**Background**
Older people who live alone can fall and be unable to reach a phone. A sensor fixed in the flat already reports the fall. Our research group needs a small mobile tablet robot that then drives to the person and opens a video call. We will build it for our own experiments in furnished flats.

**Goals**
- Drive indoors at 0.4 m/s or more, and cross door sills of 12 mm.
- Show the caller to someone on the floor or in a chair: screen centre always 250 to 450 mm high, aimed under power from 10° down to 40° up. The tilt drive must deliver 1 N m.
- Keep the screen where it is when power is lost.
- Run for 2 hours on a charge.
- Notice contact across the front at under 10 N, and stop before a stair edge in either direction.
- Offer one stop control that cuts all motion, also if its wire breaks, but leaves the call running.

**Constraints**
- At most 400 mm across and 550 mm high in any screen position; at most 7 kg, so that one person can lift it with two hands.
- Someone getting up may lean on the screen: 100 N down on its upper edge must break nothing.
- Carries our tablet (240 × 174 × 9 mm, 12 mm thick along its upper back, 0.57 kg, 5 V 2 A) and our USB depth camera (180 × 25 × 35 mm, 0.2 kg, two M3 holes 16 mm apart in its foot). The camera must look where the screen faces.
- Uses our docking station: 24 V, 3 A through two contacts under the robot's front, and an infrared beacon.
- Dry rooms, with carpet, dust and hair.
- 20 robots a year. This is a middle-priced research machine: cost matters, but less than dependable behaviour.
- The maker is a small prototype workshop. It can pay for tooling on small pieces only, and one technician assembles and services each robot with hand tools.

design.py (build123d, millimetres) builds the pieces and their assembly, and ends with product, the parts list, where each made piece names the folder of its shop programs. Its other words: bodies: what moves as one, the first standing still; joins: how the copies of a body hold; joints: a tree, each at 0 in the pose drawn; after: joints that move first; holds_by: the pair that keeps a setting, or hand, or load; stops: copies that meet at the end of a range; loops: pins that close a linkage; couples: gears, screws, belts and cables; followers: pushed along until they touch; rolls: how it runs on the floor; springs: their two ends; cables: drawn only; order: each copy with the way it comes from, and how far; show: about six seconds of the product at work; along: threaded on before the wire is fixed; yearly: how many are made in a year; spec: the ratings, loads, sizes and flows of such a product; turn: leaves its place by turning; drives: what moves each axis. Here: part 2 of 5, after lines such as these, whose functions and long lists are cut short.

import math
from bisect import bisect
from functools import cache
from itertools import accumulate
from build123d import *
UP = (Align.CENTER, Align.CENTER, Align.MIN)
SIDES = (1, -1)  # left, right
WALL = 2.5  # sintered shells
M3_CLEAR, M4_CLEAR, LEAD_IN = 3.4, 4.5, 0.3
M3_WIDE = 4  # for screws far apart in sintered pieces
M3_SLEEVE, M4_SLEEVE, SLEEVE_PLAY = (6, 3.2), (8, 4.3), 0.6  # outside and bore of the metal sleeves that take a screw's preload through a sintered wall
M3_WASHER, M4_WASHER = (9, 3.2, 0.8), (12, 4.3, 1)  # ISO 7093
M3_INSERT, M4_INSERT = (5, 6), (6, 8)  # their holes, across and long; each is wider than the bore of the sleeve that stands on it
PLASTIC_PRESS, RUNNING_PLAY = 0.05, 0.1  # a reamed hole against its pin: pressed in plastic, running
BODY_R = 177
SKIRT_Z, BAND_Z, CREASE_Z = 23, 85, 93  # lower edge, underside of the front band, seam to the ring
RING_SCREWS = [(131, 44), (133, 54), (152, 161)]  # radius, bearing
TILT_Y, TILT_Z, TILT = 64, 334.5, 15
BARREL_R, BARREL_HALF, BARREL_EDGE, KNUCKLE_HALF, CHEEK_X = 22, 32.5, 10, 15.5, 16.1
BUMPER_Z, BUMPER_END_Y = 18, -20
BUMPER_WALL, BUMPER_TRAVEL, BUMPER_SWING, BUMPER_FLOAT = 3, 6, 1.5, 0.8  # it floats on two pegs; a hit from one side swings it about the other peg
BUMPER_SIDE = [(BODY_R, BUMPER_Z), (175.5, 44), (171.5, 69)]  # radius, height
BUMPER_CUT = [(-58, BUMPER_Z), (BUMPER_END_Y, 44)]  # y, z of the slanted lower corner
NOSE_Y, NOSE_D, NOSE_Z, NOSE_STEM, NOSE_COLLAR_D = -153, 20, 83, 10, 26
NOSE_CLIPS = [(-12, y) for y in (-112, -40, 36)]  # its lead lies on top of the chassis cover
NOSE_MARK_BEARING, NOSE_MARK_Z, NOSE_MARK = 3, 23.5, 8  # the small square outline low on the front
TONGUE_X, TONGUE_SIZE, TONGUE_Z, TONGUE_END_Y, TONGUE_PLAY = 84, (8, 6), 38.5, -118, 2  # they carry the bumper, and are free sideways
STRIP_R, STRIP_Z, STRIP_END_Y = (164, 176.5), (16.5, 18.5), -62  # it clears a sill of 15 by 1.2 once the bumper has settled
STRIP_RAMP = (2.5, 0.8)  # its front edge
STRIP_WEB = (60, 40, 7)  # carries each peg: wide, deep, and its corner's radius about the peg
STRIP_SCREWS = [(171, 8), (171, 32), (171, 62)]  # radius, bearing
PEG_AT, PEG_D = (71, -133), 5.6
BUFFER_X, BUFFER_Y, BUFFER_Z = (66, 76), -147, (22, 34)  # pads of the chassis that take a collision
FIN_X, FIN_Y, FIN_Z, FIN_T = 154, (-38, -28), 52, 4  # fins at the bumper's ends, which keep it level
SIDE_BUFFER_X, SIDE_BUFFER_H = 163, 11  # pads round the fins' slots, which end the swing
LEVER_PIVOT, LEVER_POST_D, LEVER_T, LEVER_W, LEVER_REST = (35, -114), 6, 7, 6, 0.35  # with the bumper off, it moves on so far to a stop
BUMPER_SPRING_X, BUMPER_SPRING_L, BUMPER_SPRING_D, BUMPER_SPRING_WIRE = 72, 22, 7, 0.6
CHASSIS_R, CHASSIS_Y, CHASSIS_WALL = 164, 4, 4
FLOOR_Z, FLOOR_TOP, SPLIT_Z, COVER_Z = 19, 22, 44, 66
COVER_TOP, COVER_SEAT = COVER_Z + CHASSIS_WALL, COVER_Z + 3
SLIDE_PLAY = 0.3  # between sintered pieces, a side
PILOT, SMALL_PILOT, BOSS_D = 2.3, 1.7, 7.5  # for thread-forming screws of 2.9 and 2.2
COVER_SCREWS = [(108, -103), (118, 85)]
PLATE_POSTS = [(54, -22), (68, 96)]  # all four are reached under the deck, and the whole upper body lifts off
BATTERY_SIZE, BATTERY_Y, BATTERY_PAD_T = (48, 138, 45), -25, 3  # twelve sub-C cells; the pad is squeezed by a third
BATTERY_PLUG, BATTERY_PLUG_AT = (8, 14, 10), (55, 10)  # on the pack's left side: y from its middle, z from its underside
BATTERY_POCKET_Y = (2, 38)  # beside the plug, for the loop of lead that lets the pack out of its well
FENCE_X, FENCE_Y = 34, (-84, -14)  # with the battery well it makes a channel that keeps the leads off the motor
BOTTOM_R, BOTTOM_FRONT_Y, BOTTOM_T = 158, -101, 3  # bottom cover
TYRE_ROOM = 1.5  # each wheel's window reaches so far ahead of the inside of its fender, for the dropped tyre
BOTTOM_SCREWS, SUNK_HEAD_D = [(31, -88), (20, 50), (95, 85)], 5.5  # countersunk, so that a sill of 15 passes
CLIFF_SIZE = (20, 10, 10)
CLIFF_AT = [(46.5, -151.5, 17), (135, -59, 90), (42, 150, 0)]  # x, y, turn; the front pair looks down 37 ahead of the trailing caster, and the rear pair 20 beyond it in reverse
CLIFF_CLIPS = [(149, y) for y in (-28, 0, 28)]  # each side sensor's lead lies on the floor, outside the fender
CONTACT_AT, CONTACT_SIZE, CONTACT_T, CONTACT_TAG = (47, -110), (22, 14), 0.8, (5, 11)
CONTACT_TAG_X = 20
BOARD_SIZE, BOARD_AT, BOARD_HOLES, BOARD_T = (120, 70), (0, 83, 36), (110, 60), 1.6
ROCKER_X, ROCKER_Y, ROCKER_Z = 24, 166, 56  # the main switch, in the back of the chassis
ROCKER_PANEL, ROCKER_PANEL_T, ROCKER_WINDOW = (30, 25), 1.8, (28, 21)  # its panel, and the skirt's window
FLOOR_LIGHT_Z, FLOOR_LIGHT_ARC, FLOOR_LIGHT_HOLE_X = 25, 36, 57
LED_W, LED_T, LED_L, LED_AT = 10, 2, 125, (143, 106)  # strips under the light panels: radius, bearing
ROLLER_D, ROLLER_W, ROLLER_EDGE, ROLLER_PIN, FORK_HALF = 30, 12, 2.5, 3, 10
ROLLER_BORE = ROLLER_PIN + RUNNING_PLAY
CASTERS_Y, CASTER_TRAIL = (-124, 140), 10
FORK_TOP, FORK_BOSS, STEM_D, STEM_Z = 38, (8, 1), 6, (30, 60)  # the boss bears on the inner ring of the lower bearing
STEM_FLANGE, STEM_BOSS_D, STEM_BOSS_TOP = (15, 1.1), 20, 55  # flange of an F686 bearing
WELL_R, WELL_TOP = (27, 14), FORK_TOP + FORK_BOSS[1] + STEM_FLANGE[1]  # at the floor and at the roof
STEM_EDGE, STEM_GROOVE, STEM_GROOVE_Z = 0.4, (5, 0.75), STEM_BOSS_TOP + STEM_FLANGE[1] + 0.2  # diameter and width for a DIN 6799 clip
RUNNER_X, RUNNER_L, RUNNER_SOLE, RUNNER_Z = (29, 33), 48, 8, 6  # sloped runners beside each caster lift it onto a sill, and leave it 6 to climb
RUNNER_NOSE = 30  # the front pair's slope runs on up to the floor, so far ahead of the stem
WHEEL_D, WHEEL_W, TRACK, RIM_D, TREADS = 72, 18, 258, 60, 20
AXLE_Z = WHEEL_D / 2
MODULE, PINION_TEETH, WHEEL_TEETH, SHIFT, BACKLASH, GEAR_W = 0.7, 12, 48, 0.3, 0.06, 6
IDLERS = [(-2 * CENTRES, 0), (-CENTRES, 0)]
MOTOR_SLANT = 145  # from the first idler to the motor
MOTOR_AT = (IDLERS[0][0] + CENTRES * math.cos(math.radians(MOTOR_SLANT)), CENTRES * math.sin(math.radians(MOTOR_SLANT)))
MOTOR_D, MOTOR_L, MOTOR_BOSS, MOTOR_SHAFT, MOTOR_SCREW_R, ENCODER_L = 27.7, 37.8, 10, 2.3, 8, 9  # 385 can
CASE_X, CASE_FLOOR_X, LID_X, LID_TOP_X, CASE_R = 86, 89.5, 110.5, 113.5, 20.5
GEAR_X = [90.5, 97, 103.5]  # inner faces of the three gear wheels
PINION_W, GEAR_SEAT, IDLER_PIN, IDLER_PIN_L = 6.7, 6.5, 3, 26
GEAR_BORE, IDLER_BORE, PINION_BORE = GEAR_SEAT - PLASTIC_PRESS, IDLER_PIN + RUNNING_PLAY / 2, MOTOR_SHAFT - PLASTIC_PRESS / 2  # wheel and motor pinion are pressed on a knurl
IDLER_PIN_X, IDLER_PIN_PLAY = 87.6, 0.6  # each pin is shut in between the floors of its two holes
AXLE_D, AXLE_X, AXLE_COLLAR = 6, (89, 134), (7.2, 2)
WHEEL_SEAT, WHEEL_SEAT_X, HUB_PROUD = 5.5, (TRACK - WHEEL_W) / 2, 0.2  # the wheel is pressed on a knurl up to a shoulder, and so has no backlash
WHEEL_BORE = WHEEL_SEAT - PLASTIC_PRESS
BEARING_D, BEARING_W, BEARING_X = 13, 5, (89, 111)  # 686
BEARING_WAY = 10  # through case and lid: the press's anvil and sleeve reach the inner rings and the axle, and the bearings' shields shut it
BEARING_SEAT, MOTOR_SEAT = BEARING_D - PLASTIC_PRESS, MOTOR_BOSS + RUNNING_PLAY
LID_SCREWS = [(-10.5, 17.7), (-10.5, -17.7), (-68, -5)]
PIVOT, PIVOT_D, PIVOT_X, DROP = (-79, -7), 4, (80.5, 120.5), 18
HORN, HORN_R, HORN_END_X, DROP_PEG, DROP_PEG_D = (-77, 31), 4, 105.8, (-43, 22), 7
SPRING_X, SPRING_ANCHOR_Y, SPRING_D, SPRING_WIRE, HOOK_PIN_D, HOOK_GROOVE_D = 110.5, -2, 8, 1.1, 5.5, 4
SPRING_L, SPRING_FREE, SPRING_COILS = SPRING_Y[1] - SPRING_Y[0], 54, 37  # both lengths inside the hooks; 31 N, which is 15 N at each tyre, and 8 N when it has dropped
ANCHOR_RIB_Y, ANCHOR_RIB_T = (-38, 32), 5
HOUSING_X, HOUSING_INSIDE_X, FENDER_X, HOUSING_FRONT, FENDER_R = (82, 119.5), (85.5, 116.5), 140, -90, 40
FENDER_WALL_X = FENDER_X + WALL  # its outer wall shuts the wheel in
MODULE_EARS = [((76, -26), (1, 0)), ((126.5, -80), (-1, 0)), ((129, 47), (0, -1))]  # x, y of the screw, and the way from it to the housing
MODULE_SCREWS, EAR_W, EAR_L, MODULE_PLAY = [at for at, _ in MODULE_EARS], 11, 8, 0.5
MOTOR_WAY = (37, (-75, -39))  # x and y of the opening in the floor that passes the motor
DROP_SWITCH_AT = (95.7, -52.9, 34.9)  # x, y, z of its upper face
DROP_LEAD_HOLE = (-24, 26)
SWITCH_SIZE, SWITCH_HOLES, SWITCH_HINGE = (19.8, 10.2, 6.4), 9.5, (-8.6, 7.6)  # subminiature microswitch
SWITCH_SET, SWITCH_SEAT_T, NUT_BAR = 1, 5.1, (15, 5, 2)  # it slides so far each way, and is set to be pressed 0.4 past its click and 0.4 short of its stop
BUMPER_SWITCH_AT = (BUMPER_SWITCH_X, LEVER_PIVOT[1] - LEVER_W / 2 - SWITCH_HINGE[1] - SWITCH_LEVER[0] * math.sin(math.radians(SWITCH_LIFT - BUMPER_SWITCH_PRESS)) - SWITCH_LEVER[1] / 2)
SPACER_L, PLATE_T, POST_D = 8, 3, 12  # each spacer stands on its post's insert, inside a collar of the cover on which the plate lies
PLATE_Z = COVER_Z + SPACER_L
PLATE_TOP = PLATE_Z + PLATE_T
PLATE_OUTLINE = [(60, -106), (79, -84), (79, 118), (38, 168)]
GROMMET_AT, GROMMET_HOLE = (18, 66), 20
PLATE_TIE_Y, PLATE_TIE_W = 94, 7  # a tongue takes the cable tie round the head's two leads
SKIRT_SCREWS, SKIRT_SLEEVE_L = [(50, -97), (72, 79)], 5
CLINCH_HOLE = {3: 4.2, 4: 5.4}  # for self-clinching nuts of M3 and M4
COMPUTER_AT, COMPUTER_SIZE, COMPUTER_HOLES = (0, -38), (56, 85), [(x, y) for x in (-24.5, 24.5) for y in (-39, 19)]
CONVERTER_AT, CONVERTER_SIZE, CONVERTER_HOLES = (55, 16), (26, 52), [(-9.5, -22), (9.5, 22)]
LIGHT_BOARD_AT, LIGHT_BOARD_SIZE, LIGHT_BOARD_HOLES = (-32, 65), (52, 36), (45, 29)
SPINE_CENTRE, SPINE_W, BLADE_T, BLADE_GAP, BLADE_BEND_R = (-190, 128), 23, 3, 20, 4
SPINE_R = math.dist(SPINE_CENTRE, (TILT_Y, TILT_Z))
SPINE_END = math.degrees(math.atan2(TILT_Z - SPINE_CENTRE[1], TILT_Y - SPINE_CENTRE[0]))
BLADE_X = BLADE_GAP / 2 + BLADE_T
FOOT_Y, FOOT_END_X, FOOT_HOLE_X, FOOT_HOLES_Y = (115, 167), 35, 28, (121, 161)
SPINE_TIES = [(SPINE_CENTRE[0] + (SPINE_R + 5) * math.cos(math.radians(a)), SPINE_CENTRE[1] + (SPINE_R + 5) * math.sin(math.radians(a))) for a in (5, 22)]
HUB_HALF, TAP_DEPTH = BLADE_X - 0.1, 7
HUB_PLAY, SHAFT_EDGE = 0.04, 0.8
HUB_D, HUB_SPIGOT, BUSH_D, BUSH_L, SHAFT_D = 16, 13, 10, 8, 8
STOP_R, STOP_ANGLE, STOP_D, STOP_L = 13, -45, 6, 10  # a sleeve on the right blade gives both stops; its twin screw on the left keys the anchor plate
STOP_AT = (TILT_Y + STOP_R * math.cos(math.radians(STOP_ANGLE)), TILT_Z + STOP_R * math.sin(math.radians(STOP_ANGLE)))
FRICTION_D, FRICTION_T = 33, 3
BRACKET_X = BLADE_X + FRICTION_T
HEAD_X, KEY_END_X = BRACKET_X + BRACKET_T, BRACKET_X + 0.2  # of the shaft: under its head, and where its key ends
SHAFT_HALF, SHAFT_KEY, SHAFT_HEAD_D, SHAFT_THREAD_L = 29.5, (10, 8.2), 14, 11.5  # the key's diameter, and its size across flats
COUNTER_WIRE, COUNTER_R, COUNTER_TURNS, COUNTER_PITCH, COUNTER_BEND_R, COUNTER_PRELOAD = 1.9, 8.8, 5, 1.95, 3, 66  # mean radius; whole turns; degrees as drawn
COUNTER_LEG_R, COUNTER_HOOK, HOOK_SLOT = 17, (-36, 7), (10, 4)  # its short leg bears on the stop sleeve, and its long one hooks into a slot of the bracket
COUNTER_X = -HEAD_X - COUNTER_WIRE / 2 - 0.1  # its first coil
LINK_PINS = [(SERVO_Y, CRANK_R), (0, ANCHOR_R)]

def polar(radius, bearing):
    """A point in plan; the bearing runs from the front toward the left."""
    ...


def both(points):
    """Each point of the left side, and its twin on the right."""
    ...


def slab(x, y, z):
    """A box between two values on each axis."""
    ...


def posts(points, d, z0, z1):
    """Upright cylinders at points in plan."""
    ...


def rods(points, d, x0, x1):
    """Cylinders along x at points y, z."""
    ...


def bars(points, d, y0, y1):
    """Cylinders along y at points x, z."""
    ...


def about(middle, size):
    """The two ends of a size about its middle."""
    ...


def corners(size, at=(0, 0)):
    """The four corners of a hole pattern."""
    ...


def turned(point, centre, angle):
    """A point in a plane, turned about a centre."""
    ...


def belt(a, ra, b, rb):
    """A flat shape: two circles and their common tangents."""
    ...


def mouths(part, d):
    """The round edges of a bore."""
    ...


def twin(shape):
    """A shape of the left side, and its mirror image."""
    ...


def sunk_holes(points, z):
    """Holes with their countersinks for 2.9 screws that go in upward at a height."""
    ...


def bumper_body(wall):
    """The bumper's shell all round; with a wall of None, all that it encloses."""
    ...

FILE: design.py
# ======================================================================== bumper
def make_bumper():
    screws = both([polar(*s) for s in STRIP_SCREWS])
    with BuildPart() as inner:
        add(posts(screws, 7, STRIP_Z[1], BUMPER_Z + 10))
        add([slab(about(s * TONGUE_X, TONGUE_SIZE[0]), (-BODY_R, TONGUE_END_Y), about(TONGUE_Z, TONGUE_SIZE[1])) for s in SIDES])
        chamfer([e for e in inner.edges() if abs(e.center().Y - TONGUE_END_Y) < 0.01], 0.8)
        add(twin(slab(BUFFER_X, (-BODY_R, BUFFER_Y - BUMPER_TRAVEL), BUFFER_Z)))
        add(posts([(0, 0)], 2 * BUMPER_SIDE[1][0] - 1, 0, SPLIT_Z), mode=Mode.INTERSECT)
    with BuildPart() as fins:
        add(twin(slab((FIN_X, BODY_R), FIN_Y, about(FIN_Z, FIN_T))))
        chamfer([e for e in fins.edges().filter_by(Axis.X) if abs(e.center().Y - FIN_Y[1]) < 0.01], 0.8)
        shoulder = (SIDE_BUFFER_X + (FIN_Y[1] - PEG_AT[1]) * math.sin(math.radians(BUMPER_SWING))) / math.cos(math.radians(BUMPER_SWING))
        add(twin(slab((shoulder, BODY_R), FIN_Y, about(FIN_Z, SIDE_BUFFER_H))))
        add(posts([(0, 0)], 2 * BUMPER_SIDE[1][0] - 5, SPLIT_Z, COVER_Z), mode=Mode.INTERSECT)
    with BuildPart() as bumper:
        add(bumper_body(BUMPER_WALL))
        with BuildSketch(Plane.YZ):
            Polygon(*BUMPER_CUT, (BUMPER_END_Y, CREASE_Z), (BODY_R + 5, CREASE_Z), (BODY_R + 5, 0), (BUMPER_CUT[0][0], 0), align=None)
        extrude(amount=BODY_R + 5, both=True, mode=Mode.SUBTRACT)
        add([inner.part, fins.part])
        add(Pos(0, NOSE_Y, NOSE_Z) * lathe_part([(0, 0), (NOSE_D / 2 + 0.5, 0), (NOSE_COLLAR_D / 2 - 1, -1.5), (NOSE_COLLAR_D / 2, -6), (0, -6)]))  # collar of the nose receiver
        with BuildSketch(Plane((*polar(BODY_R - 0.7, NOSE_MARK_BEARING), NOSE_MARK_Z), x_dir=(0, 0, 1), z_dir=(*polar(1, NOSE_MARK_BEARING), 0))):
            RectangleRounded(NOSE_MARK, NOSE_MARK, 3)
            RectangleRounded(NOSE_MARK - 1.6, NOSE_MARK - 1.6, 2.2, mode=Mode.SUBTRACT)
        extrude(amount=1, mode=Mode.SUBTRACT)
        add(posts([(0, NOSE_Y)], NOSE_STEM + 0.2, NOSE_Z - 7, NOSE_Z) + posts(screws, PILOT, STRIP_Z[1], BUMPER_Z + 9), mode=Mode.SUBTRACT)
    return bumper.part


def make_bumper_strip():
    """It lies inside the bumper's wall, and a ramped lip reaches under that wall."""
    pegs, (inner, outer), (low, top), wall = both([PEG_AT]), STRIP_R, STRIP_Z, BODY_R - BUMPER_WALL - SLIDE_PLAY
    with BuildPart() as strip:
        add(lathe_part([(inner, low + LEAD_IN), (inner + 1, low), (outer - STRIP_RAMP[0], low), (outer, low + STRIP_RAMP[1]), (outer, BUMPER_Z), (wall, BUMPER_Z), (wall, top), (inner, top)]))
        add(slab((-BODY_R, BODY_R), (STRIP_END_Y, BODY_R), (low, top)), mode=Mode.SUBTRACT)
        with BuildSketch(Plane.XY.offset(low)):
            with Locations(*[(s * (PEG_AT[0] + STRIP_WEB[0] / 2 - STRIP_WEB[2]), PEG_AT[1] - STRIP_WEB[1] / 2 + STRIP_WEB[2]) for s in SIDES]):
                RectangleRounded(*STRIP_WEB)
            Circle(inner + 2, mode=Mode.INTERSECT)
        extrude(amount=top - low)
        add(posts(pegs, 12, top, FLOOR_Z - SLIDE_PLAY) + posts(pegs, PEG_D, top, FLOOR_TOP + 1))
        chamfer(strip.edges().group_by(Axis.Z)[-1], 0.6)
        add(sunk_holes(both([polar(*s) for s in STRIP_SCREWS]), low), mode=Mode.SUBTRACT)
    return strip.part


def make_bumper_lever():
    """About its pivot, with its middle plane at z = 0; turned over, it serves the right side."""
    nose = LEVER_PIVOT[1] + 0.5 - TONGUE_END_Y
    with BuildPart() as lever:
        with BuildSketch():
            Circle(LEVER_POST_D)
            Rectangle(TONGUE_X - LEVER_PIVOT[0], LEVER_W, align=(Align.MIN, Align.CENTER))
            with Locations((TONGUE_X - LEVER_PIVOT[0], 0.5)):
                Circle(nose)
            Circle(LEVER_POST_D / 2 + 0.2, mode=Mode.SUBTRACT)
        extrude(amount=LEVER_T / 2, both=True)
        add(bars([(BUMPER_SPRING_X - LEVER_PIVOT[0], 0)], BUMPER_SPRING_D - 2, 0, LEVER_W / 2 + 3))
    return lever.part


def coil(outer, wire, length):
    with BuildPart() as spring:
        Cylinder(outer / 2, length, align=UP)
        Cylinder(outer / 2 - wire, length, align=UP, mode=Mode.SUBTRACT)
    return spring.part


def make_bumper_spring():
    return coil(BUMPER_SPRING_D, BUMPER_SPRING_WIRE, BUMPER_SPRING_L)


# ======================================================================== chassis
def chassis_disc(inset, z0, z1):
    return posts([(0, CHASSIS_Y)], 2 * (CHASSIS_R - inset), z0, z1)[0]


def cliff_places():
    return [Pos(s * x, y, FLOOR_TOP) * Rot(0, 0, s * turn) for x, y, turn in CLIFF_AT for s in SIDES]


def cliff_pocket():
    """Two walls, and two catches that snap over the sensor."""
    length, width, height = CLIFF_SIZE
    with BuildPart() as pocket:
        add([slab(about(0, length - 4), (s * (width / 2 + 0.15), s * (width / 2 + 2)), (0, height - 3)) for s in SIDES])
        with BuildSketch(Plane.XZ):
            x = length / 2 + 0.1
            Polygon((x, 0), (x + 1.2, 0), (x + 1.2, height + 2.5), (x + 0.3, height + 2.5), (x - 0.6, height + 0.1), (x, height + 0.1), align=None)
            mirror(about=Plane.YZ)
        extrude(amount=3, both=True)
    return pocket.part


def cliff_bay(room):
    """The wall bulges round each front sensor; or the room in that bulge."""
    length, width, _ = CLIFF_SIZE
    with BuildPart() as bay:
        with BuildSketch(Plane.XY.offset(0 if room else FLOOR_Z - FLOOR_TOP)):
            if room:
                Rectangle(length + 4.6, width + 0.3)
            else:
                RectangleRounded(length + 9, width + 4.3, 3)
        extrude(amount=SPLIT_Z - (FLOOR_TOP if room else FLOOR_Z))
    return [place * bay.part for place in cliff_places()[:2]]


def caster_wells(wall):
    """A cone over each caster, or with no wall the room in which it swivels."""
    (foot, roof), top = WELL_R, WELL_TOP + wall
    cone = lathe_part([(0, FLOOR_Z), (foot + wall, FLOOR_Z), (foot + wall, FLOOR_TOP), (roof + wall, top), (0, top)])
    return [Pos(0, y, 0) * cone & chassis_disc(2, 0, SPLIT_Z) for y in CASTERS_Y]


def runners():
    with BuildPart() as all_four:
        with BuildSketch(Plane.YZ.offset(RUNNER_X[0]), Plane.YZ.offset(-RUNNER_X[1])):
            outline = symmetric([(RUNNER_SOLE / 2, RUNNER_Z), (RUNNER_L / 2, FLOOR_Z - BOTTOM_T), (RUNNER_L / 2, FLOOR_Z)])
            for y, points in zip(CASTERS_Y, ([*outline[:3], (-RUNNER_NOSE, FLOOR_Z), outline[-1]], outline)):
                with Locations((y, 0)):
                    Polygon(*points, align=None)
        extrude(amount=RUNNER_X[1] - RUNNER_X[0])
        fillet(all_four.edges().filter_by(Axis.X).group_by(Axis.Z)[0], 8)
    return list(all_four.solids())


def rocker_panel():
    """A box on the back of the tub, open toward the inside."""
    (wide, high), top, front = ROCKER_PANEL, COVER_Z - SLIDE_PLAY, ROCKER_Y - 10
    with BuildPart() as panel:
        add(slab(about(ROCKER_X, wide), (front, ROCKER_Y), (top - high, top)))
        add(slab(about(ROCKER_X, wide - 2 * WALL), (front, ROCKER_Y - ROCKER_PANEL_T), (SPLIT_Z, top - 2)), mode=Mode.SUBTRACT)
        add(slab(about(ROCKER_X, 19.4), (front, ROCKER_Y), about(ROCKER_Z, 13)), mode=Mode.SUBTRACT)  # 19.2 x 13 rocker cut-out, 0.2 longer in a thick panel
    return panel.part


def wheel_wells():
    """The openings through which the swing arms and the wheels drop."""
    (inner, outer), front, half = HOUSING_INSIDE_X, HOUSING_FRONT + WALL, FENDER_R - WALL
    with BuildSketch() as wells:
        Polygon((inner, front), (outer, front), (outer, -half - TYRE_ROOM), (FENDER_X, -half - TYRE_ROOM), (FENDER_X, half), (inner, half), align=None)
        mirror(about=Plane.YZ)
    return wells.sketch


def ear(at, way, grow=0, length=EAR_L):
    """An ear of the left module housing in plan, round about its screw."""
    with BuildSketch() as plan:
        with Locations(Location(at, math.degrees(math.atan2(way[1], way[0])))):
            Circle(EAR_W / 2 + grow)
            Rectangle(length, EAR_W + 2 * grow, align=(Align.MIN, Align.CENTER))
            with Locations((length, 0)):
                Rectangle(EAR_W, 2 * EAR_W, align=(Align.MIN, Align.CENTER), mode=Mode.SUBTRACT)
    return plan.sketch


def module_bays():
    """The openings in the floor through which the wheel modules go in from below."""
    inner, outer, front, half = HOUSING_X[0] - MODULE_PLAY, HOUSING_X[1] + MODULE_PLAY, HOUSING_FRONT - MODULE_PLAY, FENDER_R + MODULE_PLAY
    (motor, (ahead, behind)), boss, rim = MOTOR_WAY, PIVOT_X[0] - MODULE_PLAY, FENDER_WALL_X + MODULE_PLAY
    with BuildSketch() as bays:
        Polygon((boss, front), (outer, front), (outer, -half), (rim, -half), (rim, half), (inner, half), (inner, behind), (motor, behind), (motor, ahead), (boss, ahead), align=None)
        for at, way in MODULE_EARS:
            add(ear(at, way, MODULE_PLAY))
        mirror(about=Plane.YZ)
    return bays.sketch


def ear_blocks():
    """Each bridges the place of an ear, and takes its screw."""
    with BuildPart() as blocks:
        with BuildSketch(Plane.XY.offset(FLOOR_TOP)):
            for at, way in MODULE_EARS:
                add(ear(at, way, MODULE_PLAY + WALL, EAR_W / 2))
            mirror(about=Plane.YZ)
        extrude(amount=10)
    return blocks.part


def switch_slots(at, z0, z1):
    """For the two screws of a microswitch, which is set along y."""
    with BuildPart() as slots:
        with BuildSketch(Plane.XY.offset(z0)):
            with Locations(*[(x, at[1]) for x in about(at[0], SWITCH_HOLES)]):
                SlotCenterToCenter(2 * SWITCH_SET, 2.4, rotation=90)
        extrude(amount=z1 - z0)
    return list(slots.solids())

def make_chassis_tub():
    across, along = about(0, BATTERY_SIZE[0] + 1), about(BATTERY_Y, BATTERY_SIZE[1] + 1)
    stems, lever_z = [(0, y) for y in CASTERS_Y], about(TONGUE_Z, LEVER_T)
    seat_y, rest_y = LEVER_PIVOT[1] + LEVER_W / 2 + BUMPER_SPRING_L, LEVER_PIVOT[1] - LEVER_W / 2 - LEVER_REST
    board, switch_z = corners(BOARD_HOLES, BOARD_AT), TONGUE_Z - SWITCH_SIZE[2] / 2
    bar_z = switch_z - SWITCH_SEAT_T
    with BuildPart() as tub:
        add(chassis_disc(0, FLOOR_Z, SPLIT_Z))
        chamfer(tub.edges().group_by(Axis.Z)[0], 1)
        add(cliff_bay(room=False))
        add([chassis_disc(CHASSIS_WALL, FLOOR_TOP, SPLIT_Z), *cliff_bay(room=True)], mode=Mode.SUBTRACT)
        # battery well, cable fences, caster wells, runners and the panel of the main switch
        add(slab((across[0] - WALL, across[1] + WALL), (along[0] - WALL, along[1] + WALL), (FLOOR_TOP, COVER_Z)))
        add(twin(slab((FENCE_X, FENCE_X + WALL), FENCE_Y, (FLOOR_TOP, COVER_Z - SLIDE_PLAY))))
        add(caster_wells(3) + posts(stems, STEM_BOSS_D, WELL_TOP, STEM_BOSS_TOP))
        add([*runners(), rocker_panel()])
        # ribs
        ribs = [slab((-145, 145), about(y, WALL), (FLOOR_TOP, FLOOR_TOP + 4)) for y in (62, 108)] + [slab((0, HOUSING_X[0] - 1), about(y, WALL), (FLOOR_TOP, FLOOR_TOP + 10)) for y in (PLATE_POSTS[0][1], 12)]
        ribs += [slab(about(x, WALL), (y, BODY_R), (FLOOR_TOP, FLOOR_TOP + 10)) for x, y in ((PLATE_POSTS[1][0], 12), (COVER_SCREWS[1][0], FENDER_R + 2))]
        add([twin_rib for rib in ribs for twin_rib in twin(rib & chassis_disc(1, 0, SPLIT_Z))])
        # posts and bosses
        add(posts(both(PLATE_POSTS), POST_D, FLOOR_TOP, COVER_Z) + posts(both(COVER_SCREWS), BOSS_D + 1, FLOOR_TOP, COVER_Z) + posts(board, 7, FLOOR_TOP, BOARD_AT[2]))
        add(posts(both([*BOTTOM_SCREWS, CONTACT_AT]), BOSS_D, FLOOR_TOP, FLOOR_TOP + 8))
        add(ear_blocks())
        # buffers, guides, lever posts and stops, spring seats and switch pedestals of the bumper
        add(twin(slab(BUFFER_X, (BUFFER_Y, 0), BUFFER_Z).cut(chassis_disc(CHASSIS_WALL - 1, 0, SPLIT_Z))))
        add(twin(slab(about(TONGUE_X, TONGUE_SIZE[0] + 2 * (TONGUE_PLAY + WALL)), (-BODY_R, TONGUE_END_Y - 3), (FLOOR_TOP, SPLIT_Z + 0.5)) & chassis_disc(CHASSIS_WALL - 1, 0, SPLIT_Z)))
        add(posts(both([LEVER_PIVOT]), 2 * LEVER_POST_D, FLOOR_TOP, lever_z[0]) + posts(both([LEVER_PIVOT]), LEVER_POST_D, lever_z[0], lever_z[1] + 5))
        add(twin(slab(about(BUMPER_SPRING_X, 5), (rest_y - 4, rest_y), (FLOOR_TOP, lever_z[1]))))
        add(twin(slab(about(BUMPER_SPRING_X, 10), (seat_y, seat_y + 4), (FLOOR_TOP, lever_z[1] + 1))) + bars(both([(BUMPER_SPRING_X, TONGUE_Z)]), BUMPER_SPRING_D - 2, seat_y - 3, seat_y))
        add(twin(slab(about(BUMPER_SWITCH_AT[0], NUT_BAR[0] + 6), about(BUMPER_SWITCH_AT[1], 8), (FLOOR_TOP, switch_z))))
        add([place * cliff_pocket() for place in cliff_places()] + [Pos(*at, FLOOR_TOP) * lead_clip() for at in both(CLIFF_CLIPS)])
        # openings
        cuts = [slab(across, along, (FLOOR_Z, COVER_Z)), slab((0, across[1] + BATTERY_PLUG[0] + 2), BATTERY_POCKET_Y, (FLOOR_Z, COVER_Z))]
        cuts += twin(slab(about(BUMPER_SWITCH_AT[0], NUT_BAR[0] + 1), about(BUMPER_SWITCH_AT[1], 8), (bar_z - NUT_BAR[2] - 1, bar_z)))
        cuts += caster_wells(0) + posts(stems, BEARING_SEAT, WELL_TOP, STEM_BOSS_TOP)  # two F686 bearings each
        cuts += twin(slab(about(TONGUE_X, TONGUE_SIZE[0] + 2 * TONGUE_PLAY), (-BODY_R, TONGUE_END_Y), about(TONGUE_Z, TONGUE_SIZE[1] + 2 * SLIDE_PLAY)))
        cuts += [place * slab(about(0, CLIFF_SIZE[0] - 4), about(0, CLIFF_SIZE[1] - 3), (-4, 0)) for place in cliff_places()]
        cuts += twin(slab(about(CONTACT_AT[0] + CONTACT_TAG_X, 4), about(CONTACT_AT[1], CONTACT_TAG[0] + 1), (FLOOR_Z, FLOOR_TOP)))
        cuts += bars([(-FLOOR_LIGHT_HOLE_X, FLOOR_LIGHT_Z + LED_W / 2)], 6, 120, BODY_R)
        add(cuts, mode=Mode.SUBTRACT)
        chamfer(mouths(tub, BEARING_SEAT), LEAD_IN)
        with BuildSketch(Plane.XY.offset(FLOOR_Z)):
            add(module_bays())
            for side, play in zip(SIDES, (SLIDE_PLAY, BUMPER_FLOAT)):  # the front ends of these slots keep the bumper; only the left one guides it, so that it cannot wedge
                with Locations((side * PEG_AT[0], PEG_AT[1] + BUMPER_TRAVEL / 2 + BUMPER_FLOAT)):
                    SlotOverall(BUMPER_TRAVEL + PEG_D + 2 * BUMPER_FLOAT, PEG_D + 2 * play, rotation=90)
        extrude(amount=FLOOR_TOP - FLOOR_Z, mode=Mode.SUBTRACT)
        # screw holes
        holes = posts(both(PLATE_POSTS), M4_INSERT[0], COVER_Z - M4_INSERT[1] - 2, COVER_Z) + posts(both(COVER_SCREWS), PILOT, COVER_Z - 9, COVER_Z) + posts(board, PILOT, BOARD_AT[2] - 9, BOARD_AT[2])
        holes += posts(both([*BOTTOM_SCREWS, CONTACT_AT, *MODULE_SCREWS]), PILOT, FLOOR_Z, FLOOR_TOP + 8) + [slot for at in both([BUMPER_SWITCH_AT]) for slot in switch_slots(at, bar_z, switch_z)]
        add(holes, mode=Mode.SUBTRACT)
    return tub.part


def lead_clip():
    """A lead of 1.6 along y is pushed into it from above."""
    with BuildPart() as clip:
        Box(6, 5, 3.2, align=UP)
        add(bars([(0, 1.2)], 2, -3, 3) + [slab(about(0, 1.3), (-3, 3), (1.2, 4))], mode=Mode.SUBTRACT)
    return clip.part


def make_chassis_cover():
    lever_top = TONGUE_Z + LEVER_T / 2 + SLIDE_PLAY
    with BuildPart() as cover:
        add(chassis_disc(0, SPLIT_Z, COVER_TOP))
        fillet(cover.edges().group_by(Axis.Z)[-1], 2.5)
        add(chassis_disc(CHASSIS_WALL, SPLIT_Z, COVER_Z), mode=Mode.SUBTRACT)
        add(posts(both([LEVER_PIVOT]), LEVER_POST_D + 5, lever_top, COVER_Z))  # these keep the bumper levers on their posts
        add(twin(slab((FIN_X + 2, SIDE_BUFFER_X), (FIN_Y[0] + BUMPER_TRAVEL, FIN_Y[1] + BUMPER_TRAVEL + 1), about(FIN_Z, SIDE_BUFFER_H + 2))))
        add([Pos(*at, COVER_TOP) * lead_clip() for at in NOSE_CLIPS] + posts(both(PLATE_POSTS), POST_D + 1, COVER_TOP, PLATE_Z))
        for bearing in (90, 140, 220, 270):  # tabs that centre it in the tub
            with Locations(Location((0, CHASSIS_Y, 0), (0, 0, bearing - 90))):
                add([slab((CHASSIS_R - CHASSIS_WALL - 3, CHASSIS_R - CHASSIS_WALL - 0.4), about(0, 12), (SPLIT_Z - 3, COVER_Z)), slab((CHASSIS_R - CHASSIS_WALL - 1, CHASSIS_R - 1), about(0, 12), (SPLIT_Z + 0.5, COVER_Z))])
        cuts = posts(both([LEVER_PIVOT]), LEVER_POST_D + 0.6, lever_top, lever_top + 6) + posts(both(PLATE_POSTS), M4_SLEEVE[0] + SLEEVE_PLAY, COVER_Z, PLATE_Z) + posts(both(COVER_SCREWS), M3_WIDE, COVER_Z, COVER_TOP)
        cuts += twin(slab((HOUSING_X[0] - 1, HOUSING_X[1] + 1), (HOUSING_FRONT - 1, 0), (COVER_Z, COVER_TOP))) + twin(slab((HOUSING_X[0] - 1, FENDER_WALL_X + 1), about(0, 58), (COVER_Z, COVER_TOP)))
        cuts += [slab(about(ROCKER_X, ROCKER_PANEL[0] + 1), (ROCKER_Y - 15, BODY_R), (SPLIT_Z, COVER_Z))]
        cuts += twin(slab((FIN_X - 2, BODY_R), (FIN_Y[0] - 24, FIN_Y[1] + BUMPER_TRAVEL + 1), about(FIN_Z, FIN_T + 2 * BUMPER_FLOAT)))
        cuts += posts(both(COVER_SCREWS), 8.6, COVER_SEAT, COVER_TOP)  # seats of the screw heads
        add(cuts, mode=Mode.SUBTRACT)
        with BuildSketch(Plane.XY.offset(COVER_Z)):
            with Locations(BOARD_AT[:2]):  # the base board comes out through this
                RectangleRounded(BOARD_SIZE[0] + 2, BOARD_SIZE[1] + 2, 3)
        extrude(amount=CHASSIS_WALL, mode=Mode.SUBTRACT)
    return cover.part


def bottom_outline():
    """It shuts the battery well, and leaves windows for the wheels, the casters and the cliff sensors."""
    with BuildSketch() as cover:
        with Locations((0, CHASSIS_Y)):
            Circle(BOTTOM_R)
        with Locations((0, BOTTOM_FRONT_Y)):
            Rectangle(2 * BOTTOM_R, 60, align=(Align.CENTER, Align.MAX), mode=Mode.SUBTRACT)
        with Locations(*[(0, y) for y in CASTERS_Y]):
            Rectangle(2 * RUNNER_X[1] + 4, 2 * WELL_R[0] + 2, mode=Mode.SUBTRACT)
        add(wheel_wells(), mode=Mode.SUBTRACT)
        with Locations(*both([CLIFF_AT[1][:2]])):
            Rectangle(*CLIFF_SIZE[:2], rotation=CLIFF_AT[1][2], mode=Mode.SUBTRACT)
        with Locations((0, CLIFF_AT[2][1] - CLIFF_SIZE[1] / 2)):  # for the rear pair it is open to its edge
            Rectangle(2 * CLIFF_AT[2][0] + CLIFF_SIZE[0], 60, align=(Align.CENTER, Align.MIN), mode=Mode.SUBTRACT)
        fillet(cover.vertices(), 2)
        with Locations(*both(MODULE_SCREWS)):
            Circle(3.25, mode=Mode.SUBTRACT)
    return cover.sketch


def make_bottom_cover():
    with BuildPart() as cover:
        with BuildSketch():
            add(bottom_outline())
        extrude(amount=BOTTOM_T)
        add(sunk_holes(both(BOTTOM_SCREWS), 0), mode=Mode.SUBTRACT)
    return cover.part


def make_battery_pad():
    with BuildPart() as pad:
        with BuildSketch():
            RectangleRounded(BATTERY_SIZE[0] - 12, BATTERY_SIZE[1] - 20, 3)
        extrude(amount=BATTERY_PAD_T)
    return pad.part


def contact_flat():
    """The pad of a charging contact about its screw; the solder tag rises at +x."""
    with BuildSketch() as pad:
        with Locations((CONTACT_SIZE[0] / 2 - 5, 0)):
            RectangleRounded(*CONTACT_SIZE, 2)
        Circle(1.7, mode=Mode.SUBTRACT)
    return pad.sketch


def angle_section(corner, t, r, ends):
    """The section of a bent sheet: its outer corner, and where its two legs end."""
    (x, y), (u, v) = corner, ends
    sx, sy = math.copysign(1, u - x), math.copysign(1, v - y)
    with BuildSketch() as section:
        Polygon((x, y), (u, y), (u, y + sy * t), (x + sx * t, y + sy * t), (x + sx * t, v), (x, v), align=None)
        fillet(section.vertices().sort_by_distance((x + sx * t, y + sy * t, 0))[0], r)
        fillet(section.vertices().sort_by_distance((x, y, 0))[0], r + t)
    return section.sketch


def make_charging_contact():
    with BuildPart() as contact:
        with BuildSketch():
            add(contact_flat())
        extrude(amount=CONTACT_T)
        with BuildSketch(Plane.XZ):
            add(angle_section((CONTACT_TAG_X + CONTACT_T, 0), CONTACT_T, CONTACT_T, (10, CONTACT_TAG[1])))
        extrude(amount=CONTACT_TAG[0] / 2, both=True)
    return contact.part


def make_caster_fork():
    """About its stem; the wheel's pin lies at -y."""
    axle, top = [(-CASTER_TRAIL, ROLLER_D / 2)], FORK_TOP + FORK_BOSS[1]
    with BuildPart() as fork:
        with BuildSketch(Plane.YZ):
            add(belt(*axle, 4.5, (0, FORK_TOP - 7), 9))
            with Locations((0, FORK_TOP)):
                Rectangle(30, 10, align=(Align.CENTER, Align.MIN), mode=Mode.SUBTRACT)
        extrude(amount=FORK_HALF, both=True)
        add(posts([(0, 0)], FORK_BOSS[0], FORK_TOP, top))
        add(rods(axle, ROLLER_D + 3, *about(0, ROLLER_W + 0.8)), mode=Mode.SUBTRACT)
        add(rods(axle, ROLLER_PIN - PLASTIC_PRESS, -FORK_HALF, FORK_HALF) + posts([(0, 0)], STEM_D - PLASTIC_PRESS, ROLLER_D / 2, top), mode=Mode.SUBTRACT)
    return fork.part


def lathe_part(profile):
    """A solid of revolution about z, from corners (radius, z)."""
    with BuildPart() as part:
        with BuildSketch(Plane.XZ):
            Polygon(*profile, align=None)
        revolve(axis=Axis.Z)
    return part.part


def make_caster_stem():  # knurled at its lower end, in the fork
    with BuildPart() as stem:
        Cylinder(STEM_D / 2, STEM_Z[1] - STEM_Z[0], align=UP)
        chamfer(stem.edges().filter_by(GeomType.CIRCLE), STEM_EDGE)
        with BuildSketch(Plane.XY.offset(STEM_GROOVE_Z - STEM_Z[0])):
            Circle(STEM_D)
            Circle(STEM_GROOVE[0] / 2, mode=Mode.SUBTRACT)
        extrude(amount=STEM_GROOVE[1], mode=Mode.SUBTRACT)
    return stem.part


def make_roller_pin():  # knurled at its upper end, which goes in last
    return make_dowel(ROLLER_PIN, 2 * FORK_HALF)


def make_roller():
    with BuildPart() as roller:
        Cylinder(ROLLER_D / 2, ROLLER_W, align=UP)
        chamfer(roller.edges().filter_by(GeomType.CIRCLE), ROLLER_EDGE)
        Hole(ROLLER_BORE / 2)
        chamfer(mouths(roller, ROLLER_BORE), LEAD_IN)
    return roller.part


def board_blank(size, holes, d):
    with BuildPart() as board:
        with BuildSketch():
            RectangleRounded(*size, 2)
            with Locations(*corners(holes)):
                Circle(d / 2, mode=Mode.SUBTRACT)
        extrude(amount=BOARD_T)
    return board.part


def make_base_board():
    return board_blank(BOARD_SIZE, BOARD_HOLES, 3.2)


def make_light_board():
    return board_blank(LIGHT_BOARD_SIZE, LIGHT_BOARD_HOLES, 2.7)


# ======================================================================== wheel module: x as in the robot, the axle at y = z = 0
def tip_radius(count, shift):
    return MODULE * (count / 2 + 1 + shift)


def teeth(count, shift):
    """Involute teeth of 20 degrees; one points along x."""
    pressure = math.radians(20)
    involute = lambda a: math.tan(a) - a
    base, tip, root = MODULE * count / 2 * math.cos(pressure), tip_radius(count, shift), MODULE * (count / 2 - 1.25 + shift)
    half = lambda r: (math.pi / 2 + 2 * shift * math.tan(pressure) - BACKLASH / MODULE) / count + involute(pressure) - involute(math.acos(min(base / r, 1)))
    radii = [root + (tip - root) * k / 5 for k in range(6)]
    at = lambda r, a: (r * math.cos(a), r * math.sin(a))
    edges = []
    for k in range(count):
        a, pitch = 2 * math.pi * k / count, 2 * math.pi / count
        edges += [Edge.make_spline([at(r, a - half(r)) for r in radii]), Edge.make_three_point_arc(at(tip, a - half(tip)), at(tip, a), at(tip, a + half(tip))),
                  Edge.make_spline([at(r, a + half(r)) for r in reversed(radii)]), Edge.make_three_point_arc(at(root, a + half(root)), at(root, a + pitch / 2), at(root, a + pitch - half(root)))]
    return Face(Wire(edges))


def make_gear_wheel():
    with BuildPart() as gear:
        with BuildSketch():
            add(teeth(WHEEL_TEETH, -SHIFT))
            Circle(GEAR_BORE / 2, mode=Mode.SUBTRACT)
        extrude(amount=GEAR_W)
        chamfer(mouths(gear, GEAR_BORE), LEAD_IN)
    return gear.part


def make_idler_pinion():
    """Its knurled spigot, from z = 0, is pressed into a gear wheel."""
    with BuildPart() as pinion:
        Cylinder(GEAR_SEAT / 2, GEAR_W, align=UP)
        chamfer(pinion.edges().group_by(Axis.Z)[0], LEAD_IN)
        with BuildSketch(Plane.XY.offset(GEAR_W)):
            add(teeth(PINION_TEETH, SHIFT))
        extrude(amount=PINION_W)
        Hole(IDLER_BORE / 2)
        chamfer(mouths(pinion, IDLER_BORE), LEAD_IN)
    return pinion.part


def make_motor_pinion():
    with BuildPart() as pinion:
        with BuildSketch():
            add(teeth(PINION_TEETH, SHIFT))
            Circle(PINION_BORE / 2, mode=Mode.SUBTRACT)
        extrude(amount=PINION_W)
        chamfer(mouths(pinion, PINION_BORE), LEAD_IN)
    return pinion.part


def axle_steps():
    """Diameter and end of each step, from the inner end."""
    return [(AXLE_D, BEARING_W), (AXLE_COLLAR[0], BEARING_W + AXLE_COLLAR[1]), (GEAR_SEAT, BEARING_X[1] - AXLE_X[0] - 0.2), (AXLE_D, WHEEL_SEAT_X - AXLE_X[0]), (WHEEL_SEAT, AXLE_X[1] - AXLE_X[0])]


def make_axle():
    length = AXLE_X[1] - AXLE_X[0]
    with BuildPart() as axle:
        start = 0
        for d, end in axle_steps():
            add(posts([(0, 0)], d, start, end))
            start = end
        chamfer(axle.edges().group_by(Axis.Z)[0] + axle.edges().group_by(Axis.Z)[-1], LEAD_IN)
        add(posts([(0, 0)], 3, length - TAP_DEPTH, length) + posts([(0, 0)], 2.5, length - TAP_DEPTH - 2, length), mode=Mode.SUBTRACT)  # M3
    return axle.part


def make_wheel_hub():
    """Its inner face lies on z = 0."""
    seat = AXLE_X[1] - WHEEL_SEAT_X
    with BuildPart() as hub:
        add(lathe_part([(0, 0), (7, 0), (7, seat), (RIM_D / 2 - 3, seat), (RIM_D / 2 - 3, 0), (RIM_D / 2 - 0.6, 0), (RIM_D / 2, 0.6), (RIM_D / 2, WHEEL_W), (RIM_D / 2 - 3, WHEEL_W), (RIM_D / 2 - 4, seat + 3), (0, seat + 3)]))
        with BuildSketch(Plane.XY.offset(2)):
            with PolarLocations(RIM_D / 4 + 2, 6):
                Rectangle(RIM_D / 2 - 8, 2)
        extrude(amount=seat - 2)
        add(posts([(0, 0)], M3_WASHER[0] + 1, seat + HUB_PROUD, seat + 3) + posts([(0, 0)], WHEEL_BORE, 0, seat + HUB_PROUD), mode=Mode.SUBTRACT)
    return hub.part


def make_tyre():
    """Two staggered rows of tread blocks; its middle plane is z = 0."""
    with BuildPart() as tyre:
        add(lathe_part([(RIM_D / 2 + 0.02, -WHEEL_W / 2), (WHEEL_D / 2 - 1, -WHEEL_W / 2), (WHEEL_D / 2, 1 - WHEEL_W / 2), (WHEEL_D / 2, WHEEL_W / 2 - 1), (WHEEL_D / 2 - 1, WHEEL_W / 2), (RIM_D / 2 + 0.02, WHEEL_W / 2)]))
        for side in SIDES:
            with BuildSketch(Plane.XY.offset(side * 1.5)):
                with PolarLocations(WHEEL_D / 2, TREADS, start_angle=90 / TREADS * side):
                    RectangleRounded(4, 4, 0.8)
            extrude(amount=side * WHEEL_W / 2, mode=Mode.SUBTRACT)
    return tyre.part


def case_outline():
    with BuildSketch() as side:
        add(belt((0, 0), CASE_R, IDLERS[0], CASE_R))
        add(belt(IDLERS[0], CASE_R, MOTOR_AT, MOTOR_D / 2))
        add(belt(IDLERS[0], CASE_R - 4, LID_SCREWS[2], 4))
    return side.sketch


def motor_screws():
    return [turned((MOTOR_AT[0] + MOTOR_SCREW_R, MOTOR_AT[1]), MOTOR_AT, MOTOR_SLANT + a) for a in (90, -90)]


def hook_pin(at):
    """A pin with a groove for a hook of the suspension spring."""
    return rods([at], HOOK_PIN_D, HORN_END_X, SPRING_X - 1) + rods([at], HOOK_GROOVE_D, SPRING_X - 1, SPRING_X + 1) + rods([at], HOOK_PIN_D, SPRING_X + 1, SPRING_X + 4)


def make_gear_case_left():
    """The swing arm, which is also the case of the gears."""
    room = tip_radius(WHEEL_TEETH, -SHIFT) + 0.8
    with BuildPart() as case:
        with BuildSketch(Plane.YZ.offset(CASE_X)):
            add(case_outline())
            add(belt(PIVOT, 6, (LID_SCREWS[2][0] + 4, LID_SCREWS[2][1] + 2), 10))
            with Locations(DROP_PEG):
                Circle(DROP_PEG_D / 2 + 0.5)
        extrude(amount=LID_X - CASE_X)
        with BuildSketch(Plane.YZ.offset(CASE_X)):  # horn for the spring and the wheel-drop switch
            add(belt((PIVOT[0] + 2, PIVOT[1]), 5.5, HORN, HORN_R))
        extrude(amount=HORN_END_X - CASE_X)
        add(rods([PIVOT], 10, LID_X, HOUSING_INSIDE_X[1] - 0.5) + rods([DROP_PEG], DROP_PEG_D, HOUSING_X[0], CASE_X) + hook_pin(HORN))
        add(rods([(0, 0), *IDLERS], 2 * room, CASE_FLOOR_X, LID_X) + rods([MOTOR_AT], 2 * MOTOR_SCREW_R + 6.5, CASE_FLOOR_X, LID_X), mode=Mode.SUBTRACT)
        add(rods([(0, 0)], BEARING_D + 6, CASE_FLOOR_X, BEARING_X[0] + BEARING_W) + [rods([at], 6.2, CASE_FLOOR_X, x - 0.2)[0] for at, x in zip(IDLERS, GEAR_X)])
        holes = rods([(0, 0)], BEARING_SEAT, BEARING_X[0], LID_X) + rods([(0, 0)], BEARING_WAY, CASE_X, LID_X)  # 686 bearing
        holes += rods(IDLERS, IDLER_PIN - PLASTIC_PRESS, IDLER_PIN_X - IDLER_PIN_PLAY, LID_X) + rods(IDLERS, IDLER_PIN / 2, CASE_X, CASE_FLOOR_X)
        holes += rods([PIVOT], PIVOT_D + RUNNING_PLAY, CASE_X, HOUSING_X[1]) + rods(LID_SCREWS, SMALL_PILOT, LID_X - 10, LID_X)
        holes += rods([MOTOR_AT], MOTOR_SEAT, CASE_X, CASE_FLOOR_X) + rods(motor_screws(), 2.8, CASE_X, CASE_FLOOR_X)  # face of a 385 motor
        add(holes, mode=Mode.SUBTRACT)
        chamfer(mouths(case, BEARING_SEAT).sort_by(Axis.X)[-1], LEAD_IN)
    return case.part


def make_gear_lid_left():
    pin_floor = IDLER_PIN_X + IDLER_PIN_L + IDLER_PIN_PLAY
    with BuildPart() as lid:
        with BuildSketch(Plane.YZ.offset(LID_X)):
            add(case_outline())
        extrude(amount=LID_TOP_X - LID_X)
        add(rods([(0, 0)], BEARING_D + 6, LID_TOP_X, BEARING_X[1] + BEARING_W + 2) + [rods([at], 6.2, x + GEAR_W + PINION_W + 0.2, LID_X)[0] for at, x in zip(IDLERS, GEAR_X)])
        add(rods(IDLERS, 7, LID_TOP_X, pin_floor + 1.2))
        holes = rods([(0, 0)], BEARING_SEAT, LID_X, BEARING_X[1] + BEARING_W) + rods([(0, 0)], BEARING_WAY, LID_X, HOUSING_X[1])  # 686 bearing
        add(holes + rods(IDLERS, IDLER_BORE, CASE_X, pin_floor) + rods(IDLERS, IDLER_PIN / 2, LID_X, HOUSING_X[1]) + rods(LID_SCREWS, 2.6, LID_X, LID_TOP_X), mode=Mode.SUBTRACT)
        chamfer(mouths(lid, BEARING_SEAT).sort_by(Axis.X)[0], LEAD_IN)
    return lid.part


def make_module_housing_left():
    floor, roof = FLOOR_Z - AXLE_Z, FENDER_R - WALL
    slot_end = turned(DROP_PEG, PIVOT, -DROP)[0] + DROP_PEG_D / 2

    def side(radius, front):
        with BuildSketch() as shape:
            Circle(radius)
            Polygon((front, floor), (radius, floor), (radius, 0), (0, 0), (0, radius if front < -radius else 0), (front, radius if front < -radius else 0), align=None)
            with Locations((0, floor)):
                Rectangle(200, 50, align=(Align.CENTER, Align.MAX), mode=Mode.SUBTRACT)
        return shape.sketch

    with BuildPart() as housing:
        for radius, front, (x0, x1), mode in ((FENDER_R, HOUSING_FRONT, HOUSING_X, Mode.ADD), (FENDER_R, -FENDER_R, (HOUSING_X[1], FENDER_WALL_X), Mode.ADD),
                                              (roof, HOUSING_FRONT + WALL, HOUSING_INSIDE_X, Mode.SUBTRACT), (roof, -roof, (HOUSING_INSIDE_X[1], FENDER_X), Mode.SUBTRACT)):
            with BuildSketch(Plane.YZ.offset(x0)):
                add(side(radius, front))
            extrude(amount=x1 - x0, mode=mode)
        add(slab((HOUSING_INSIDE_X[0], HORN_END_X), about(SPRING_ANCHOR_Y - 1, 8), (CASE_R, roof + 0.5)))  # upper stop of the arm
        with BuildSketch(Plane.YZ.offset(HORN_END_X)):  # a rib leads the spring's pull into the roof
            Polygon((ANCHOR_RIB_Y[0], FENDER_R), (SPRING_ANCHOR_Y - 5, CASE_R + 2), (ANCHOR_RIB_Y[1], CASE_R + 2), (ANCHOR_RIB_Y[1], FENDER_R), align=None)
            add(side(roof + 0.5, HOUSING_FRONT), mode=Mode.INTERSECT)
        extrude(amount=-ANCHOR_RIB_T)
        add(hook_pin((SPRING_ANCHOR_Y, HORN[1])))
        add(slab(about(DROP_SWITCH_AT[0], 16), about(DROP_SWITCH_AT[1], 8), (DROP_SWITCH_AT[2], roof)))
        add(rods([PIVOT], 9, PIVOT_X[0], HOUSING_X[0]) + rods([PIVOT], 9, HOUSING_X[1], PIVOT_X[1]))
        with BuildSketch(Plane.XY.offset(floor)):
            for at, way in MODULE_EARS:
                add(ear(at, way))
        extrude(amount=FLOOR_TOP - FLOOR_Z)
        with BuildSketch(Plane.XY.offset(FENDER_R)):  # the spring is hooked through this
            with Locations((SPRING_X + 0.5, (HORN[0] + SPRING_ANCHOR_Y) / 2)):
                RectangleRounded(SPRING_D + 2, SPRING_ANCHOR_Y - HORN[0] + 14, 4)
        extrude(amount=-WALL - 1, mode=Mode.SUBTRACT)
        cuts = [slab((HOUSING_X[0] - 2, HOUSING_INSIDE_X[0]), (MOTOR_AT[0] - MOTOR_D / 2 - 0.7, slot_end), (floor, MOTOR_AT[1] + MOTOR_D / 2 + 1))]  # its rear edge is the lower stop
        cuts += rods([PIVOT], PIVOT_D - PLASTIC_PRESS, *PIVOT_X) + rods([DROP_LEAD_HOLE], 8, HOUSING_X[0], HOUSING_INSIDE_X[0]) + posts(MODULE_SCREWS, M3_CLEAR, floor, 0)
        cuts += switch_slots(DROP_SWITCH_AT, DROP_SWITCH_AT[2], FENDER_R)
        add(cuts, mode=Mode.SUBTRACT)
    return housing.part


def mirrored(piece):
    with BuildPart() as right:
        add(piece.mirror(Plane.YZ))
    return right.part


def make_gear_case_right():
    return mirrored(make_gear_case_left())


def make_gear_lid_right():
    return mirrored(make_gear_lid_left())


def make_module_housing_right():
    return mirrored(make_module_housing_left())


def make_pivot_pin():  # knurled at its upper end, which goes in last
    return make_dowel(PIVOT_D, PIVOT_X[1] - PIVOT_X[0])


def nut_bar_blank():
    with BuildSketch() as bar:
        RectangleRounded(*NUT_BAR[:2], 1)
    return bar.sketch


def make_switch_nut_bar():
    with BuildPart() as bar:
        with BuildSketch():
            add(nut_bar_blank())
        extrude(amount=NUT_BAR[2])
        add(posts([(x, 0) for x in about(0, SWITCH_HOLES)], 2, 0, NUT_BAR[2]), mode=Mode.SUBTRACT)  # M2
    return bar.part


def make_suspension_spring():  # coils and hooks are drawn as one plain tube
    return coil(SPRING_D, SPRING_WIRE, SPRING_L)


# ======================================================================== plate, spine, hinge and cradle
def standoff_places():
    computer = [(COMPUTER_AT[0] + x, COMPUTER_AT[1] + y) for x, y in COMPUTER_HOLES]
    converters = [(s * CONVERTER_AT[0] + x, CONVERTER_AT[1] + y) for s in SIDES for x, y in CONVERTER_HOLES]
    return computer + converters + corners(LIGHT_BOARD_HOLES, LIGHT_BOARD_AT)


def foot_screws():
    return both([(FOOT_HOLE_X, y) for y in FOOT_HOLES_Y])


def symmetric(half):
    """A closed outline from the corners of its left half."""
    return half + [(-x, y) for x, y in reversed(half)]


def plate_blank():
    """The adapter plate as the laser leaves it."""
    with BuildSketch() as plate:
        Polygon(*symmetric(PLATE_OUTLINE), align=None)
        fillet(plate.vertices(), 6)
        with Locations(GROMMET_AT):
            Circle(GROMMET_HOLE / 2, mode=Mode.SUBTRACT)
        with Locations(*both([polar(*RING_SCREWS[-1])])):  # a driver reaches the ring's rear screws through these
            Circle(3.5, mode=Mode.SUBTRACT)
        with Locations(*both(PLATE_POSTS)):
            Circle(M4_CLEAR / 2, mode=Mode.SUBTRACT)
        with Locations((0, PLATE_TIE_Y + 3)):  # the tie is slipped over the head of this tongue
            RectangleRounded(PLATE_TIE_W + 11, 14, 2, align=(Align.CENTER, Align.MAX), mode=Mode.SUBTRACT)
            Rectangle(PLATE_TIE_W, 7, align=(Align.CENTER, Align.MAX))
        with Locations((0, PLATE_TIE_Y - 4.5)):
            RectangleRounded(PLATE_TIE_W + 4, 4, 1)
    return plate.sketch

def make_adapter_plate():
    with BuildPart() as plate:
        with BuildSketch():
            add(plate_blank())
        extrude(amount=PLATE_T)
        add(posts(both(SKIRT_SCREWS) + foot_screws(), CLINCH_HOLE[4], 0, PLATE_T) + posts(standoff_places(), 2.5, 0, PLATE_T), mode=Mode.SUBTRACT)  # for clinch nuts; M2.5
    return plate.part


def on_spine(offset, angle):
    return turned((SPINE_CENTRE[0] + SPINE_R + offset, SPINE_CENTRE[1]), SPINE_CENTRE, angle)


def spine_band(width, start):
    """The spine from the side, from an angle on its arc up to its round head."""
    end, half = SPINE_END, width / 2
    with BuildSketch() as band:
        with BuildLine():
            for side in SIDES:
                ThreePointArc(*[on_spine(side * half, a) for a in (start, (start + end) / 2, end)])
            TangentArc(on_spine(half, end), on_spine(-half, end), tangent=turned((0, 1), (0, 0), end))
            Line(on_spine(half, start), on_spine(-half, start))
        make_face()
    return band.sketch


def blade_side():
    """A blade of the spine above its bend, as the laser leaves it."""
    root = PLATE_TOP + BLADE_T + BLADE_BEND_R
    with BuildSketch() as blade:
        add(spine_band(SPINE_W, 0))
        Polygon((FOOT_Y[0], root), (FOOT_Y[1], root), (FOOT_Y[1], root + 6), on_spine(SPINE_W / 2, 0), on_spine(-SPINE_W / 2, 0), (FOOT_Y[0], root + 6), align=None)
        with Locations(*SPINE_TIES):
            Circle(M3_CLEAR / 2, mode=Mode.SUBTRACT)
    return blade.sketch


def make_spine_blade_left():
    with BuildPart() as blade:
        with BuildSketch(Plane.YZ.offset(BLADE_GAP / 2)):
            add(blade_side())
        extrude(amount=BLADE_T)
        with BuildSketch(Plane.XZ.offset(-FOOT_Y[1])):
            add(angle_section((BLADE_GAP / 2, PLATE_TOP), BLADE_T, BLADE_BEND_R, (FOOT_END_X, PLATE_TOP + BLADE_T + BLADE_BEND_R + 1)))
        extrude(amount=FOOT_Y[1] - FOOT_Y[0])
        add(rods([(TILT_Y, TILT_Z)], HUB_SPIGOT, 0, BLADE_X) + rods([STOP_AT], CLINCH_HOLE[3], 0, BLADE_X) + posts([(FOOT_HOLE_X, y) for y in FOOT_HOLES_Y], M4_CLEAR, PLATE_TOP, PLATE_TOP + BLADE_T), mode=Mode.SUBTRACT)
        chamfer(mouths(blade, HUB_SPIGOT).sort_by(Axis.X)[0], LEAD_IN)
    return blade.part


def make_spine_blade_right():
    return mirrored(make_spine_blade_left())


def make_hinge_hub():
    """About its middle; its spigots lie in the blades."""
    with BuildPart() as hub:
        Cylinder((HUB_SPIGOT - HUB_PLAY) / 2, 2 * HUB_HALF)
        chamfer(hub.edges().filter_by(GeomType.CIRCLE), LEAD_IN)
        Cylinder(HUB_D / 2, BLADE_GAP)
        Hole(BUSH_D / 2)  # H7 for the bushes
        chamfer(mouths(hub, BUSH_D), LEAD_IN)
    return hub.part


def make_hinge_shaft():
    """About its middle; the head, which guides the counter spring, lies at -z, and the M8 thread at +z."""
    with BuildPart() as shaft:
        add(posts([(0, 0)], SHAFT_D, -KEY_END_X, SHAFT_HALF) + posts([(0, 0)], SHAFT_KEY[0], -HEAD_X, -KEY_END_X) + posts([(0, 0)], SHAFT_HEAD_D, -SHAFT_HALF, -HEAD_X))
        chamfer(shaft.edges().group_by(Axis.Z)[0] + shaft.edges().group_by(Axis.Z)[-1], SHAFT_EDGE)
        add(twin(slab((SHAFT_KEY[1] / 2, SHAFT_HEAD_D), about(0, SHAFT_HEAD_D), (-HEAD_X, 0))), mode=Mode.SUBTRACT)  # flats turn it with the head
        for s in SIDES:  # M3 for the halves of the tilt housing
            add(posts([(0, 0)], 3, s * (SHAFT_HALF - TAP_DEPTH), s * SHAFT_HALF) + posts([(0, 0)], 2.5, s * (SHAFT_HALF - TAP_DEPTH - 2), s * SHAFT_HALF), mode=Mode.SUBTRACT)
    return shaft.part


def counter_spring_path():
    """In the head's y and z: the short leg from its tip and its bend into the coil; then the long leg from the coil to its hook."""
    aside = -(STOP_D + COUNTER_WIRE) / 2
    reach = math.sqrt((COUNTER_R + COUNTER_BEND_R) ** 2 - (aside + COUNTER_BEND_R) ** 2)
    tip, knee, centre = (turned(point, (0, 0), STOP_ANGLE + TILT) for point in ((COUNTER_LEG_R, aside), (reach, aside), (reach, aside + COUNTER_BEND_R)))
    start = math.degrees(math.atan2(centre[1], centre[0]))
    end = math.degrees(math.atan2(*COUNTER_HOOK[::-1]) - math.acos(COUNTER_R / math.hypot(*COUNTER_HOOK)))
    return tip, knee, start, end, COUNTER_HOOK


def make_counter_spring():
    """In the head's coordinates, on the right side; its coils are drawn as a plain ring."""
    tip, knee, start, end, hook = counter_spring_path()
    first, last = COUNTER_X, COUNTER_X - COUNTER_PITCH * (COUNTER_TURNS + (end - start) / 360)
    on_coil = lambda angle: turned((COUNTER_R, 0), (0, 0), angle)
    with BuildPart() as spring:
        add(rods([(0, 0)], 2 * COUNTER_R + COUNTER_WIRE, last - COUNTER_WIRE / 2, first + COUNTER_WIRE / 2))
        add(rods([(0, 0)], 2 * COUNTER_R - COUNTER_WIRE, 0, -BARREL_HALF), mode=Mode.SUBTRACT)
        with BuildLine() as short_leg:
            leg = Line((first, *tip), (first, *knee))
            TangentArc(leg @ 1, (first, *on_coil(start)), tangent=leg % 1)
        with BuildLine() as long_leg:
            FilletPolyline((last, *on_coil(end)), (last, *hook), (1 - BRACKET_X, *hook), radius=COUNTER_BEND_R)
        for path in (short_leg.wire(), long_leg.wire()):
            with BuildSketch(Plane(path @ 0, z_dir=path % 0)):
                Circle(COUNTER_WIRE / 2 - 0.01)
            sweep(path=path)
    return spring.part


def friction_face():
    with BuildSketch() as washer:
        Circle(FRICTION_D / 2)
        Circle(SHAFT_D / 2 + 0.2, mode=Mode.SUBTRACT)
        with Locations((STOP_R + 3, 0)):  # the stop sleeve keys it
            SlotCenterToCenter(6, STOP_D + 0.1, mode=Mode.SUBTRACT)
    return washer.sketch


def make_friction_washer():
    with BuildPart() as washer:
        with BuildSketch():
            add(friction_face())
        extrude(amount=FRICTION_T)
    return washer.part


def anchor_blank():
    with BuildSketch() as plate:
        Circle(FRICTION_D / 2)
    return plate.sketch


def anchor_holes():
    """Of the stop screw, which clamps the anchor plate to the left blade, and of the link's pin; in the head's y and z."""
    return turned((STOP_R, 0), (0, 0), STOP_ANGLE + TILT), LINK_PINS[1]
